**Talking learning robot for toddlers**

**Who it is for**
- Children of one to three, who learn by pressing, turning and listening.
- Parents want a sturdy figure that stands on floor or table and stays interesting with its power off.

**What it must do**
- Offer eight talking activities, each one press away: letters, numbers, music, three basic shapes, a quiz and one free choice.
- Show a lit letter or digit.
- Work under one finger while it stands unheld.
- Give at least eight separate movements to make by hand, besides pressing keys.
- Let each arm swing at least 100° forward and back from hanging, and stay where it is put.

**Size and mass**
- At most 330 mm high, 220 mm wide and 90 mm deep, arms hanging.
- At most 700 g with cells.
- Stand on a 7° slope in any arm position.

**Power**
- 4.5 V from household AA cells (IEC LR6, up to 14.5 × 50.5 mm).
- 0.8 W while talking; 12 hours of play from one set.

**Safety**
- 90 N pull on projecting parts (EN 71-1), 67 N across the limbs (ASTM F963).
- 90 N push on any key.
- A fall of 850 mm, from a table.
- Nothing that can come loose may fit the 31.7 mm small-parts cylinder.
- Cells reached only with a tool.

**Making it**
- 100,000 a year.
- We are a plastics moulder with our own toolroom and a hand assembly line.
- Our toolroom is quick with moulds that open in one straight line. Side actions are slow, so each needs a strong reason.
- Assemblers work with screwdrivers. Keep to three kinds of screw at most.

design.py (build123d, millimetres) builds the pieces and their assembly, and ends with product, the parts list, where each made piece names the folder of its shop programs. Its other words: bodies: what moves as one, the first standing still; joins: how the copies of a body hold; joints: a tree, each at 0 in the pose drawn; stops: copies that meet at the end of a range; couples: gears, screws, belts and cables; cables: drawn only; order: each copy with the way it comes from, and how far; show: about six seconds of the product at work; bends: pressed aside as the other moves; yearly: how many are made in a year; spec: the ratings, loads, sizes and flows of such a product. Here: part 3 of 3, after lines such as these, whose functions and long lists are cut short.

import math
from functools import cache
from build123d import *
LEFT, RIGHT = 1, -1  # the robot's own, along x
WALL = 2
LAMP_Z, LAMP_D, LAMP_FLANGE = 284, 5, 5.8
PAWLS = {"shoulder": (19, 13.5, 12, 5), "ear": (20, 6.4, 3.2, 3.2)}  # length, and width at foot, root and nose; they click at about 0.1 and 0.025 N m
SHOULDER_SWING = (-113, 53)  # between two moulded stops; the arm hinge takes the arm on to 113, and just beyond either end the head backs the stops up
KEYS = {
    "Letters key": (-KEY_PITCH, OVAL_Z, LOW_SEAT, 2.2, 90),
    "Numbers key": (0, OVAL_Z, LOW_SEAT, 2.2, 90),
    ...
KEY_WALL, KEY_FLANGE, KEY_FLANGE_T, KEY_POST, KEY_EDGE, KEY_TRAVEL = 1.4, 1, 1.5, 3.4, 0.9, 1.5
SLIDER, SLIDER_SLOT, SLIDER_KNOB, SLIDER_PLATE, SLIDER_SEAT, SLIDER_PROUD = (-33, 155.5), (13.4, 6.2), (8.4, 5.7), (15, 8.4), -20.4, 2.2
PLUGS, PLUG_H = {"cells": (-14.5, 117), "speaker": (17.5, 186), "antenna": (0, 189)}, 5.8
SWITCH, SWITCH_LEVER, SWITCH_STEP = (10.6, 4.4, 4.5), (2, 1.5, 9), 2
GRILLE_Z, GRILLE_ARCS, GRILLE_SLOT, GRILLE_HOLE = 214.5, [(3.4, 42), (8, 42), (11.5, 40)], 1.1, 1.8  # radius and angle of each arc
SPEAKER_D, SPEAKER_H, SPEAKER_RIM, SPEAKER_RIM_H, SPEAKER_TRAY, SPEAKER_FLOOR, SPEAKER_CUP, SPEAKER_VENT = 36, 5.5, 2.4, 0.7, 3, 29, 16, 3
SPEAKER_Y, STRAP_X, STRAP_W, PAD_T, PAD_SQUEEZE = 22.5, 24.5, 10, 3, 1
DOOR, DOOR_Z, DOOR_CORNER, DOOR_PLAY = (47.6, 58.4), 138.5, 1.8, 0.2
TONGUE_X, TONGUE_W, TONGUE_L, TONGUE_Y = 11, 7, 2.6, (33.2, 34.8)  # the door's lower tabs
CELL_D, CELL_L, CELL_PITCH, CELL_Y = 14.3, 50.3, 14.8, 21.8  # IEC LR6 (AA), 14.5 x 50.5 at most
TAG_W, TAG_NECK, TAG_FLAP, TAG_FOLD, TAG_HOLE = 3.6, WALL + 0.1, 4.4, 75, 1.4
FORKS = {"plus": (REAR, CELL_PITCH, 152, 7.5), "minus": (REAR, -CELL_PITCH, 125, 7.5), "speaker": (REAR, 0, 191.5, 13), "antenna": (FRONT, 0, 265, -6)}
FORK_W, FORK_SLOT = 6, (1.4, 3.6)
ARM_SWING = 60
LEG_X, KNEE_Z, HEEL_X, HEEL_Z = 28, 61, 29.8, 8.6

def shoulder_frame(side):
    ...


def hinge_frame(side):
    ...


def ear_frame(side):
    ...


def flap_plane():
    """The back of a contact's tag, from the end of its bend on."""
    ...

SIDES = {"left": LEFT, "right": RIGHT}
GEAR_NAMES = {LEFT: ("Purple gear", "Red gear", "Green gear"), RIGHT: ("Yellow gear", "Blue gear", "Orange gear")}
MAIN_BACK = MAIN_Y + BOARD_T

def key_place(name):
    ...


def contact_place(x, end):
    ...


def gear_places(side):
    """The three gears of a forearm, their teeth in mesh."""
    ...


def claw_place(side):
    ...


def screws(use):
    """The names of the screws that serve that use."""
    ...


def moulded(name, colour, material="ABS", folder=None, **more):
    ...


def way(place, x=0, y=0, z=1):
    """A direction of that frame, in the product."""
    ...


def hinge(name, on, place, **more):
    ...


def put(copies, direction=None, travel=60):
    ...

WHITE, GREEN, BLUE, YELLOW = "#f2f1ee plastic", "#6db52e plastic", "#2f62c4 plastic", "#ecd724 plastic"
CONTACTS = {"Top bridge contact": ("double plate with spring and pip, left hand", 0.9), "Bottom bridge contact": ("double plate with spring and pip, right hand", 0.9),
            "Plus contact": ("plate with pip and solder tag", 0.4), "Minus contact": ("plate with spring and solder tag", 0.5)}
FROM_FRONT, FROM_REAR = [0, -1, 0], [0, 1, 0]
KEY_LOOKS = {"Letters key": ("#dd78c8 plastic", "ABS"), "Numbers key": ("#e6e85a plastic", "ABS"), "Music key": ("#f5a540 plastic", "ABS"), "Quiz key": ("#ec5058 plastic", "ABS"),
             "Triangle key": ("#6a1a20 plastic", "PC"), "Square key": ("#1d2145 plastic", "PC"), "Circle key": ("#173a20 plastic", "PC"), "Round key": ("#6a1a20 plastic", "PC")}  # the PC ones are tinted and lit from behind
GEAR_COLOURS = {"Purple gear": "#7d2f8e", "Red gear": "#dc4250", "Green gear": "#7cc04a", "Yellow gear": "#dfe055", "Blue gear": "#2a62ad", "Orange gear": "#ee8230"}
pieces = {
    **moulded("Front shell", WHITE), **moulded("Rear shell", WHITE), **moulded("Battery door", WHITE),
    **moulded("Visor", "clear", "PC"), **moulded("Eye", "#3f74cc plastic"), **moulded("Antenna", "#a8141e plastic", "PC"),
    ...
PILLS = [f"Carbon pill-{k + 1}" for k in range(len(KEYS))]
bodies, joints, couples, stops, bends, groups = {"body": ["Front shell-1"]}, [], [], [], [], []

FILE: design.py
joins = [
    ["Visor-1", "Front shell-1", "snap"], ["Eye-1", "Front shell-1", "glue"], ["Eye-2", "Front shell-1", "glue"], ["Nut cap-1", "Rear shell-1", "glue"],
    ["Antenna lamp-1", "Antenna-1", "glue"], ["Speaker pad-1", "Speaker strap-1", "glue"], ["Slide switch body-1", "Main board-1", "solder"],
    *[[f"{name}-1", "Rear shell-1", "stake"] for name in CONTACTS],
    *[["Key mat-1", pill, "overmould"] for pill in PILLS],
    ["Key mat-1", "Main board-1", "snap"],
]

for name, (colour, material) in KEY_LOOKS.items():
    pieces |= moulded(name, colour, material)
    bodies[name.lower()] = [f"{name}-1"]
    joints.append({"name": name.lower(), "type": "slide", "on": "body", "moves": name.lower(), "at": list(key_place(name).position), "axis": FROM_REAR, "range": [0, KEY_TRAVEL]})
    stops += [{"joint": name.lower(), "at": at, "between": [f"{name}-1", other]} for at, other in ((0, "Front shell-1"), (KEY_TRAVEL, "Main board-1"))]
    bends.append(["Key mat-1", f"{name}-1"])
bodies["power slider"] = ["Slider-1", "Slide switch lever-1"]
joints.append({"name": "power slider", "type": "slide", "on": "body", "moves": "power slider", "at": [SLIDER[0], SLIDER_SEAT, SLIDER[1]], "axis": [1, 0, 0], "range": [-SWITCH_STEP, SWITCH_STEP], "holds_by": ["Slide switch lever-1", "Slide switch body-1"]})

for k, (word, side) in enumerate(SIDES.items(), 1):
    Word, out, inward = word.title(), way(hinge_frame(side)), way(hinge_frame(side), z=-1)
    shoulder, forearm_body, wrist, ear = (f"{word} {part}" for part in ("shoulder", "arm hinge", "wrist", "ear"))
    halves, arm_screws = [f"{Word} forearm {half}-1" for half in ("outer", "inner")], screws("forearm")[3 * k - 3 : 3 * k]
    closing = screws("ball")[2 * k - 2 : 2 * k]
    for part, colour in (("forearm outer", WHITE), ("forearm inner", WHITE), ("thigh front", GREEN), ("thigh rear", GREEN), ("boot front", WHITE), ("boot rear", WHITE)):
        pieces |= moulded(f"{Word} {part}", colour)
    bodies[shoulder] = [f"Shoulder ball inner-{k}", f"Shoulder ball outer-{k}", f"Friction washer-{k}", *closing, f"Click wheel-{k}", f"Shoulder screw-{k}"]
    bodies[forearm_body] = [*halves, f"Tongue-{k}", *arm_screws]
    bodies[wrist] = [f"Claw front-{k}", f"Claw rear-{k}", f"Wrist ring-{k}"]
    bodies[ear] = [f"Ear ring-{k}", f"Ear cap-{k}", f"Click wheel-{k + 2}", screws("ear")[k - 1]]
    joins.append([f"Claw front-{k}", f"Claw rear-{k}", "weld"])  # by ultrasound
    joints += [
        hinge(shoulder, "body", shoulder_frame(side), range=list(SHOULDER_SWING), holds_by=[f"Shoulder pawl-{k}", f"Click wheel-{k}"]),
        hinge(forearm_body, shoulder, hinge_frame(side), range=[0, ARM_SWING], holds_by=[f"Friction washer-{k}", f"Tongue-{k}"]),
        hinge(wrist, forearm_body, claw_place(side), holds_by=[f"Wrist ring-{k}", halves[0]]),
        hinge(ear, "body", ear_frame(side), holds_by=[f"Ear pawl-{k}", f"Click wheel-{k + 2}"]),
    ]
    stops += [{"joint": shoulder, "at": end, "between": [f"Click wheel-{k}", shell]} for end, shell in zip(SHOULDER_SWING, ("Rear shell-1", "Front shell-1")[::side])]
    stops += [{"joint": forearm_body, "at": end, "between": [f"Tongue-{k}", f"Shoulder ball outer-{k}"]} for end in (0, ARM_SWING)]
    bends += [[f"Shoulder pawl-{k}", f"Click wheel-{k}"], [f"Ear pawl-{k}", f"Click wheel-{k + 2}"]]
    gear_steps = []
    for n, (name, place) in enumerate(zip(GEAR_NAMES[side], gear_places(side)), 3 * k - 2):
        pieces |= moulded(name, f"{GEAR_COLOURS[name]} plastic", folder="gear")
        bodies[name.lower()] = [f"{name}-1", f"Gear washer-{n}", screws("gear")[n - 1]]
        joints.append(hinge(name.lower(), forearm_body, place))
        gear_steps += [put([f"{name}-1"], way(place), 25), put([f"Gear washer-{n}"], way(place, z=-1), 30), put([screws("gear")[n - 1]], way(place, z=-1), 35)]
    couples += [{"follows": name.lower(), "drive": GEAR_NAMES[side][0].lower(), "ratio": -1, "between": [f"{name}-1", f"{GEAR_NAMES[side][0]}-1"]} for name in GEAR_NAMES[side][1:]]
    groups += [
        {"group": f"{word} claw", "steps": [put([f"Claw front-{k}"]), put([f"Claw rear-{k}"], way(claw_place(side), 0, 1, 0), 25), put([f"Wrist ring-{k}"], way(claw_place(side)), 12)]},
        {"group": f"{word} ball", "steps": [
            put([f"Shoulder ball outer-{k}"]), put([f"Friction washer-{k}"], inward, 20), put([f"Tongue-{k}"], inward, 15),
            put([f"Shoulder ball inner-{k}"], inward, 25), put(closing, inward, 25), put([f"Click wheel-{k}"], way(shoulder_frame(side), z=-1), 20), put([f"Shoulder screw-{k}"], way(shoulder_frame(side), z=-1), 20)]},
        {"group": f"{word} forearm", "steps": [put([halves[0]]), *gear_steps, put([f"@{word} claw"], inward, 40)]},
        {"group": f"{word} arm", "steps": [put([f"@{word} ball"]), put([f"@{word} forearm"], out, 45), put([halves[1]], inward, 45), put(arm_screws, inward, 30)]},
        {"group": f"{word} ear", "steps": [put([f"Ear cap-{k}"]), *[put([copy], way(ear_frame(side), z=-1), 25) for copy in (f"Ear ring-{k}", f"Click wheel-{k + 2}", screws("ear")[k - 1])]]},
        {"group": f"{word} leg", "steps": [
            put([f"{Word} boot front-1"]), put([f"Toe cap-{k}"], FROM_FRONT, 30), put([f"{Word} boot rear-1"], FROM_REAR, 45), put([screws("heel")[k - 1]], FROM_REAR),
            put([f"{Word} thigh front-1"], FROM_FRONT, 35), put([f"{Word} thigh rear-1"], FROM_REAR, 35), put([screws("knee")[k - 1]], FROM_REAR, 45)]},
    ]

groups += [
    {"group": "antenna", "steps": [put(["Antenna-1"]), put(["Antenna lamp-1"], [0, 0, -1], 20)]},
    {"group": "key mat", "steps": [put(PILLS), put(["Key mat-1"], FROM_FRONT, 15)]},
    {"group": "main board", "steps": [put(["Main board-1"]), put(["Slide switch body-1", "Slide switch lever-1"], FROM_FRONT, 15), put(["@key mat"], FROM_FRONT, 15)]},
    {"group": "strap", "steps": [put(["Speaker strap-1"]), put(["Speaker pad-1"], FROM_REAR, 15)]},
    {"group": "back", "steps": [
        put(["Rear shell-1"]), *[put([f"{name}-1"], FROM_REAR, 35) for name in CONTACTS], put(["Door nut-1"], FROM_FRONT, 40), put(["Nut cap-1"], FROM_FRONT, 40),
        put([f"Speaker {part}-1" for part in ("basket", "cone", "gasket", "terminals")], FROM_FRONT, 40), put(["@strap"], FROM_FRONT, 40), put(screws("strap"), FROM_FRONT, 40),
        put([f"{kind.title()} pawl-{k}" for kind in PAWLS for k in (1, 2)], FROM_FRONT, 30), put(screws("pawl"), FROM_FRONT, 40)]},
]
order = [
    *groups,
    put(["Front shell-1"]), put(["Eye-1", "Eye-2"], FROM_REAR), put(["Visor-1"], FROM_FRONT, 30),
    *[put([f"{name}-1"], FROM_REAR) for name in ("Display border", "Display lens", "Diffuser film", "Light baffle")],
    put([f"{name}-1" for name in KEYS], FROM_REAR), put(["Slider-1"], FROM_REAR), put(["@main board"], FROM_REAR), put(screws("main board"), FROM_REAR),
    put(["@antenna"], FROM_REAR), *[put([f"@{word} {part}"], FROM_REAR) for part in ("ear", "leg", "arm") for word in SIDES],
    put(["@back"], FROM_REAR), put(screws("shell"), FROM_REAR), put([f"Cell-{k}" for k in (1, 2, 3)], FROM_REAR, 30), put(["Screw keeper-1"], FROM_REAR, 15),
    {"put": ["Battery door-1"], "turn": {"at": [0, TONGUE_Y[1] + WALL, DOOR_Z - DOOR[1] / 2], "axis": [-1, 0, 0], "angle": 12}, "path": [[0, 0.7, 3.5], [0, 30, 0]]},
    put(["Door screw-1"], FROM_REAR, 20),
]


def wire(colour, d, *points):
    """Through points (x, y, z); one with three more numbers is passed in that direction."""
    at = [Vector(p[:3]) for p in points]
    ways = [p[3:] or (here - before).normalized() + (after - here).normalized() for p, here, before, after in zip(points, at, [None, *at], [*at[1:], None])]
    return {"d": d, "finish": f"{colour} plastic", "through": [["body", list(here), list(way)] for here, way in zip(at, ways)]}


def plug(name, pole=0):
    """Where a lead leaves its plug on the main board."""
    x, z = PLUGS[name]
    return (x + pole, MAIN_BACK + PLUG_H, z, *FROM_REAR)


def tag(x, end):
    """The hole in an end contact's tag."""
    return (*(contact_place(x, end) * Location(flap_plane()) * Pos(0, TAG_W / 2 - TAG_FLAP, 0)).position, 0, 0.4, end)


def fork(name, way, layer=0):
    """Into a fork and out of it, upward or downward; a second lead lies on the first."""
    side, x, z, tip = FORKS[name]
    return [(x, tip + side * (FORK_SLOT[1] - 0.8 - 1.3 * layer), z + way * run, 0, 0, way) for run in (-1.5, 1.5)]


SPEAKER_TAG_Y, SPEAKER_TAG_Z = SPEAKER_Y - SPEAKER_TRAY - 1.3, GRILLE_Z - (SPEAKER_FLOOR + SPEAKER_CUP) / 4

# Supply: one rail, 4.5 V from three AA cells, 0.4 A at most, through a transistor against reversed cells, a 0.5 A resettable fuse and a transistor that the slide switch turns on.
# Cells: red and black leads from the end contacts to J1 of the main board.
# Speaker, 8 ohm: driven by Q2, two yellow leads from J2. Antenna lamp, 10 mA: from the controller, two leads from the outer poles of J3, whose three-pole plug fits neither J1 nor J2.
# The display's lights and their driver, 55 mA, whose supply Q4 cuts in sleep, the eight key pads and four key lamps are on the main board. There is no motor.
# The leads of cells and speaker hang in loops, so that the shells can be held 80 apart to reach the plugs.
# Lamp and speaker get their leads before they are fitted, the end contacts once their tags are folded.
# All are plugged in before the shells close; the JST PH housings and the sleeves on the lamp's legs aren't drawn
cables = [
    wire("red", 1.2, plug("cells", -1), (-15.5, 1, 125), (-20, 3, 150), (-8, 3, 160), (0, 3, 140), (3, 3, 116), (14, 4, 112), (19, 5, 130), *fork("plus", 1), tag(CELL_PITCH, 1)),
    wire("black", 1.2, plug("cells", 1), (-11, -1.5, 124), (-9, -1, 150), (-10, 0, 172), (-18, 5, 178), (-21, 7, 166), (-14, 7, 142), *fork("minus", -1), tag(-CELL_PITCH, -1)),
    *[wire("yellow", 1.1, plug("speaker", pole), (18.5 + pole, 0.5 + pole, 177), (21 + pole, pole, 150), (14, pole - 1, 138 - pole), (7 - pole, pole - 1, 150), (5 - pole, 4 + pole, 174), *fork("speaker", 1, pole < 0),
           (1.6 * pole, SPEAKER_TAG_Y, SPEAKER_TAG_Z, 0, 0.5, 1)) for pole in (-1, 1)],
    *[wire(colour, 1.1, plug("antenna", 2 * pole), (pole - 2, 0.5 + pole, 197), (pole - 8, -3 + pole, 218), (pole - 6, -6 + pole, 242), *fork("antenna", 1, pole > 0),
           (1.25 * pole, 0, LAMP_Z - 4, 0, 0.6, 1)) for colour, pole in (("blue", -1), ("white", 1))],
]

product = {
    "name": "Toddler learning toy robot",
    "yearly": 100000,
    "pieces": pieces,
    "bodies": bodies,
    "joins": joins,
    "joints": joints,
    "stops": stops,
    "couples": couples,
    "bends": bends,
    "cables": cables,
    "order": order,
    "show": [
        {"move": {"power slider": -SWITCH_STEP}, "seconds": 0.4},
        {"move": {"letters key": KEY_TRAVEL, "square key": KEY_TRAVEL}, "light": True, "seconds": 0.4},
        {"move": {"letters key": 0, "square key": 0, "left shoulder": -90, "right shoulder": 30, "right arm hinge": ARM_SWING}, "seconds": 1.4},
        {"move": {"left wrist": 180, "right wrist": -180, "left ear": 180, "right ear": -180, "purple gear": 360, "yellow gear": 360, "left arm hinge": ARM_SWING}, "seconds": 2},
        {"move": {"quiz key": KEY_TRAVEL, "circle key": KEY_TRAVEL}, "seconds": 0.4},
        {"move": {"quiz key": 0, "circle key": 0, "left shoulder": 0, "right shoulder": 0, "left arm hinge": 0, "right arm hinge": 0, "left wrist": 0, "right wrist": 0}, "seconds": 1.4},
    ],
    "spec": {
        "size": [200, None, 300], "grams": 575,
        "volts": 4.5, "watts": 0.8, "run_hours": 12, "use": "toy", "drop_mm": 850,
        "loads": [  # the pull that a toy's projecting parts must bear
            {"on": "Claw front-1", "newtons": 90, "way": way(claw_place(LEFT), z=-1), "at": list(claw_place(LEFT).position)},
            {"on": "Ear cap-1", "newtons": 90, "way": way(ear_frame(LEFT))},
            {"on": "Purple gear-1", "newtons": 90, "way": way(gear_places(LEFT)[0])},
            {"on": "Antenna-1", "newtons": 90, "way": [0, 0, 1]},
            {"on": "Left boot rear-1", "newtons": 90, "way": [0, 0, -1]},
            {"on": "Claw front-2", "newtons": 67, "way": way(hinge_frame(RIGHT)), "at": list(claw_place(RIGHT).position)},  # and across the limbs, as in ASTM F963
            {"on": "Right boot rear-1", "newtons": 67, "way": FROM_REAR, "at": [-HEEL_X, 0, HEEL_Z]},
            {"on": "Triangle key-1", "newtons": 90, "way": FROM_REAR},  # a child leans on a key
        ],
    },
}
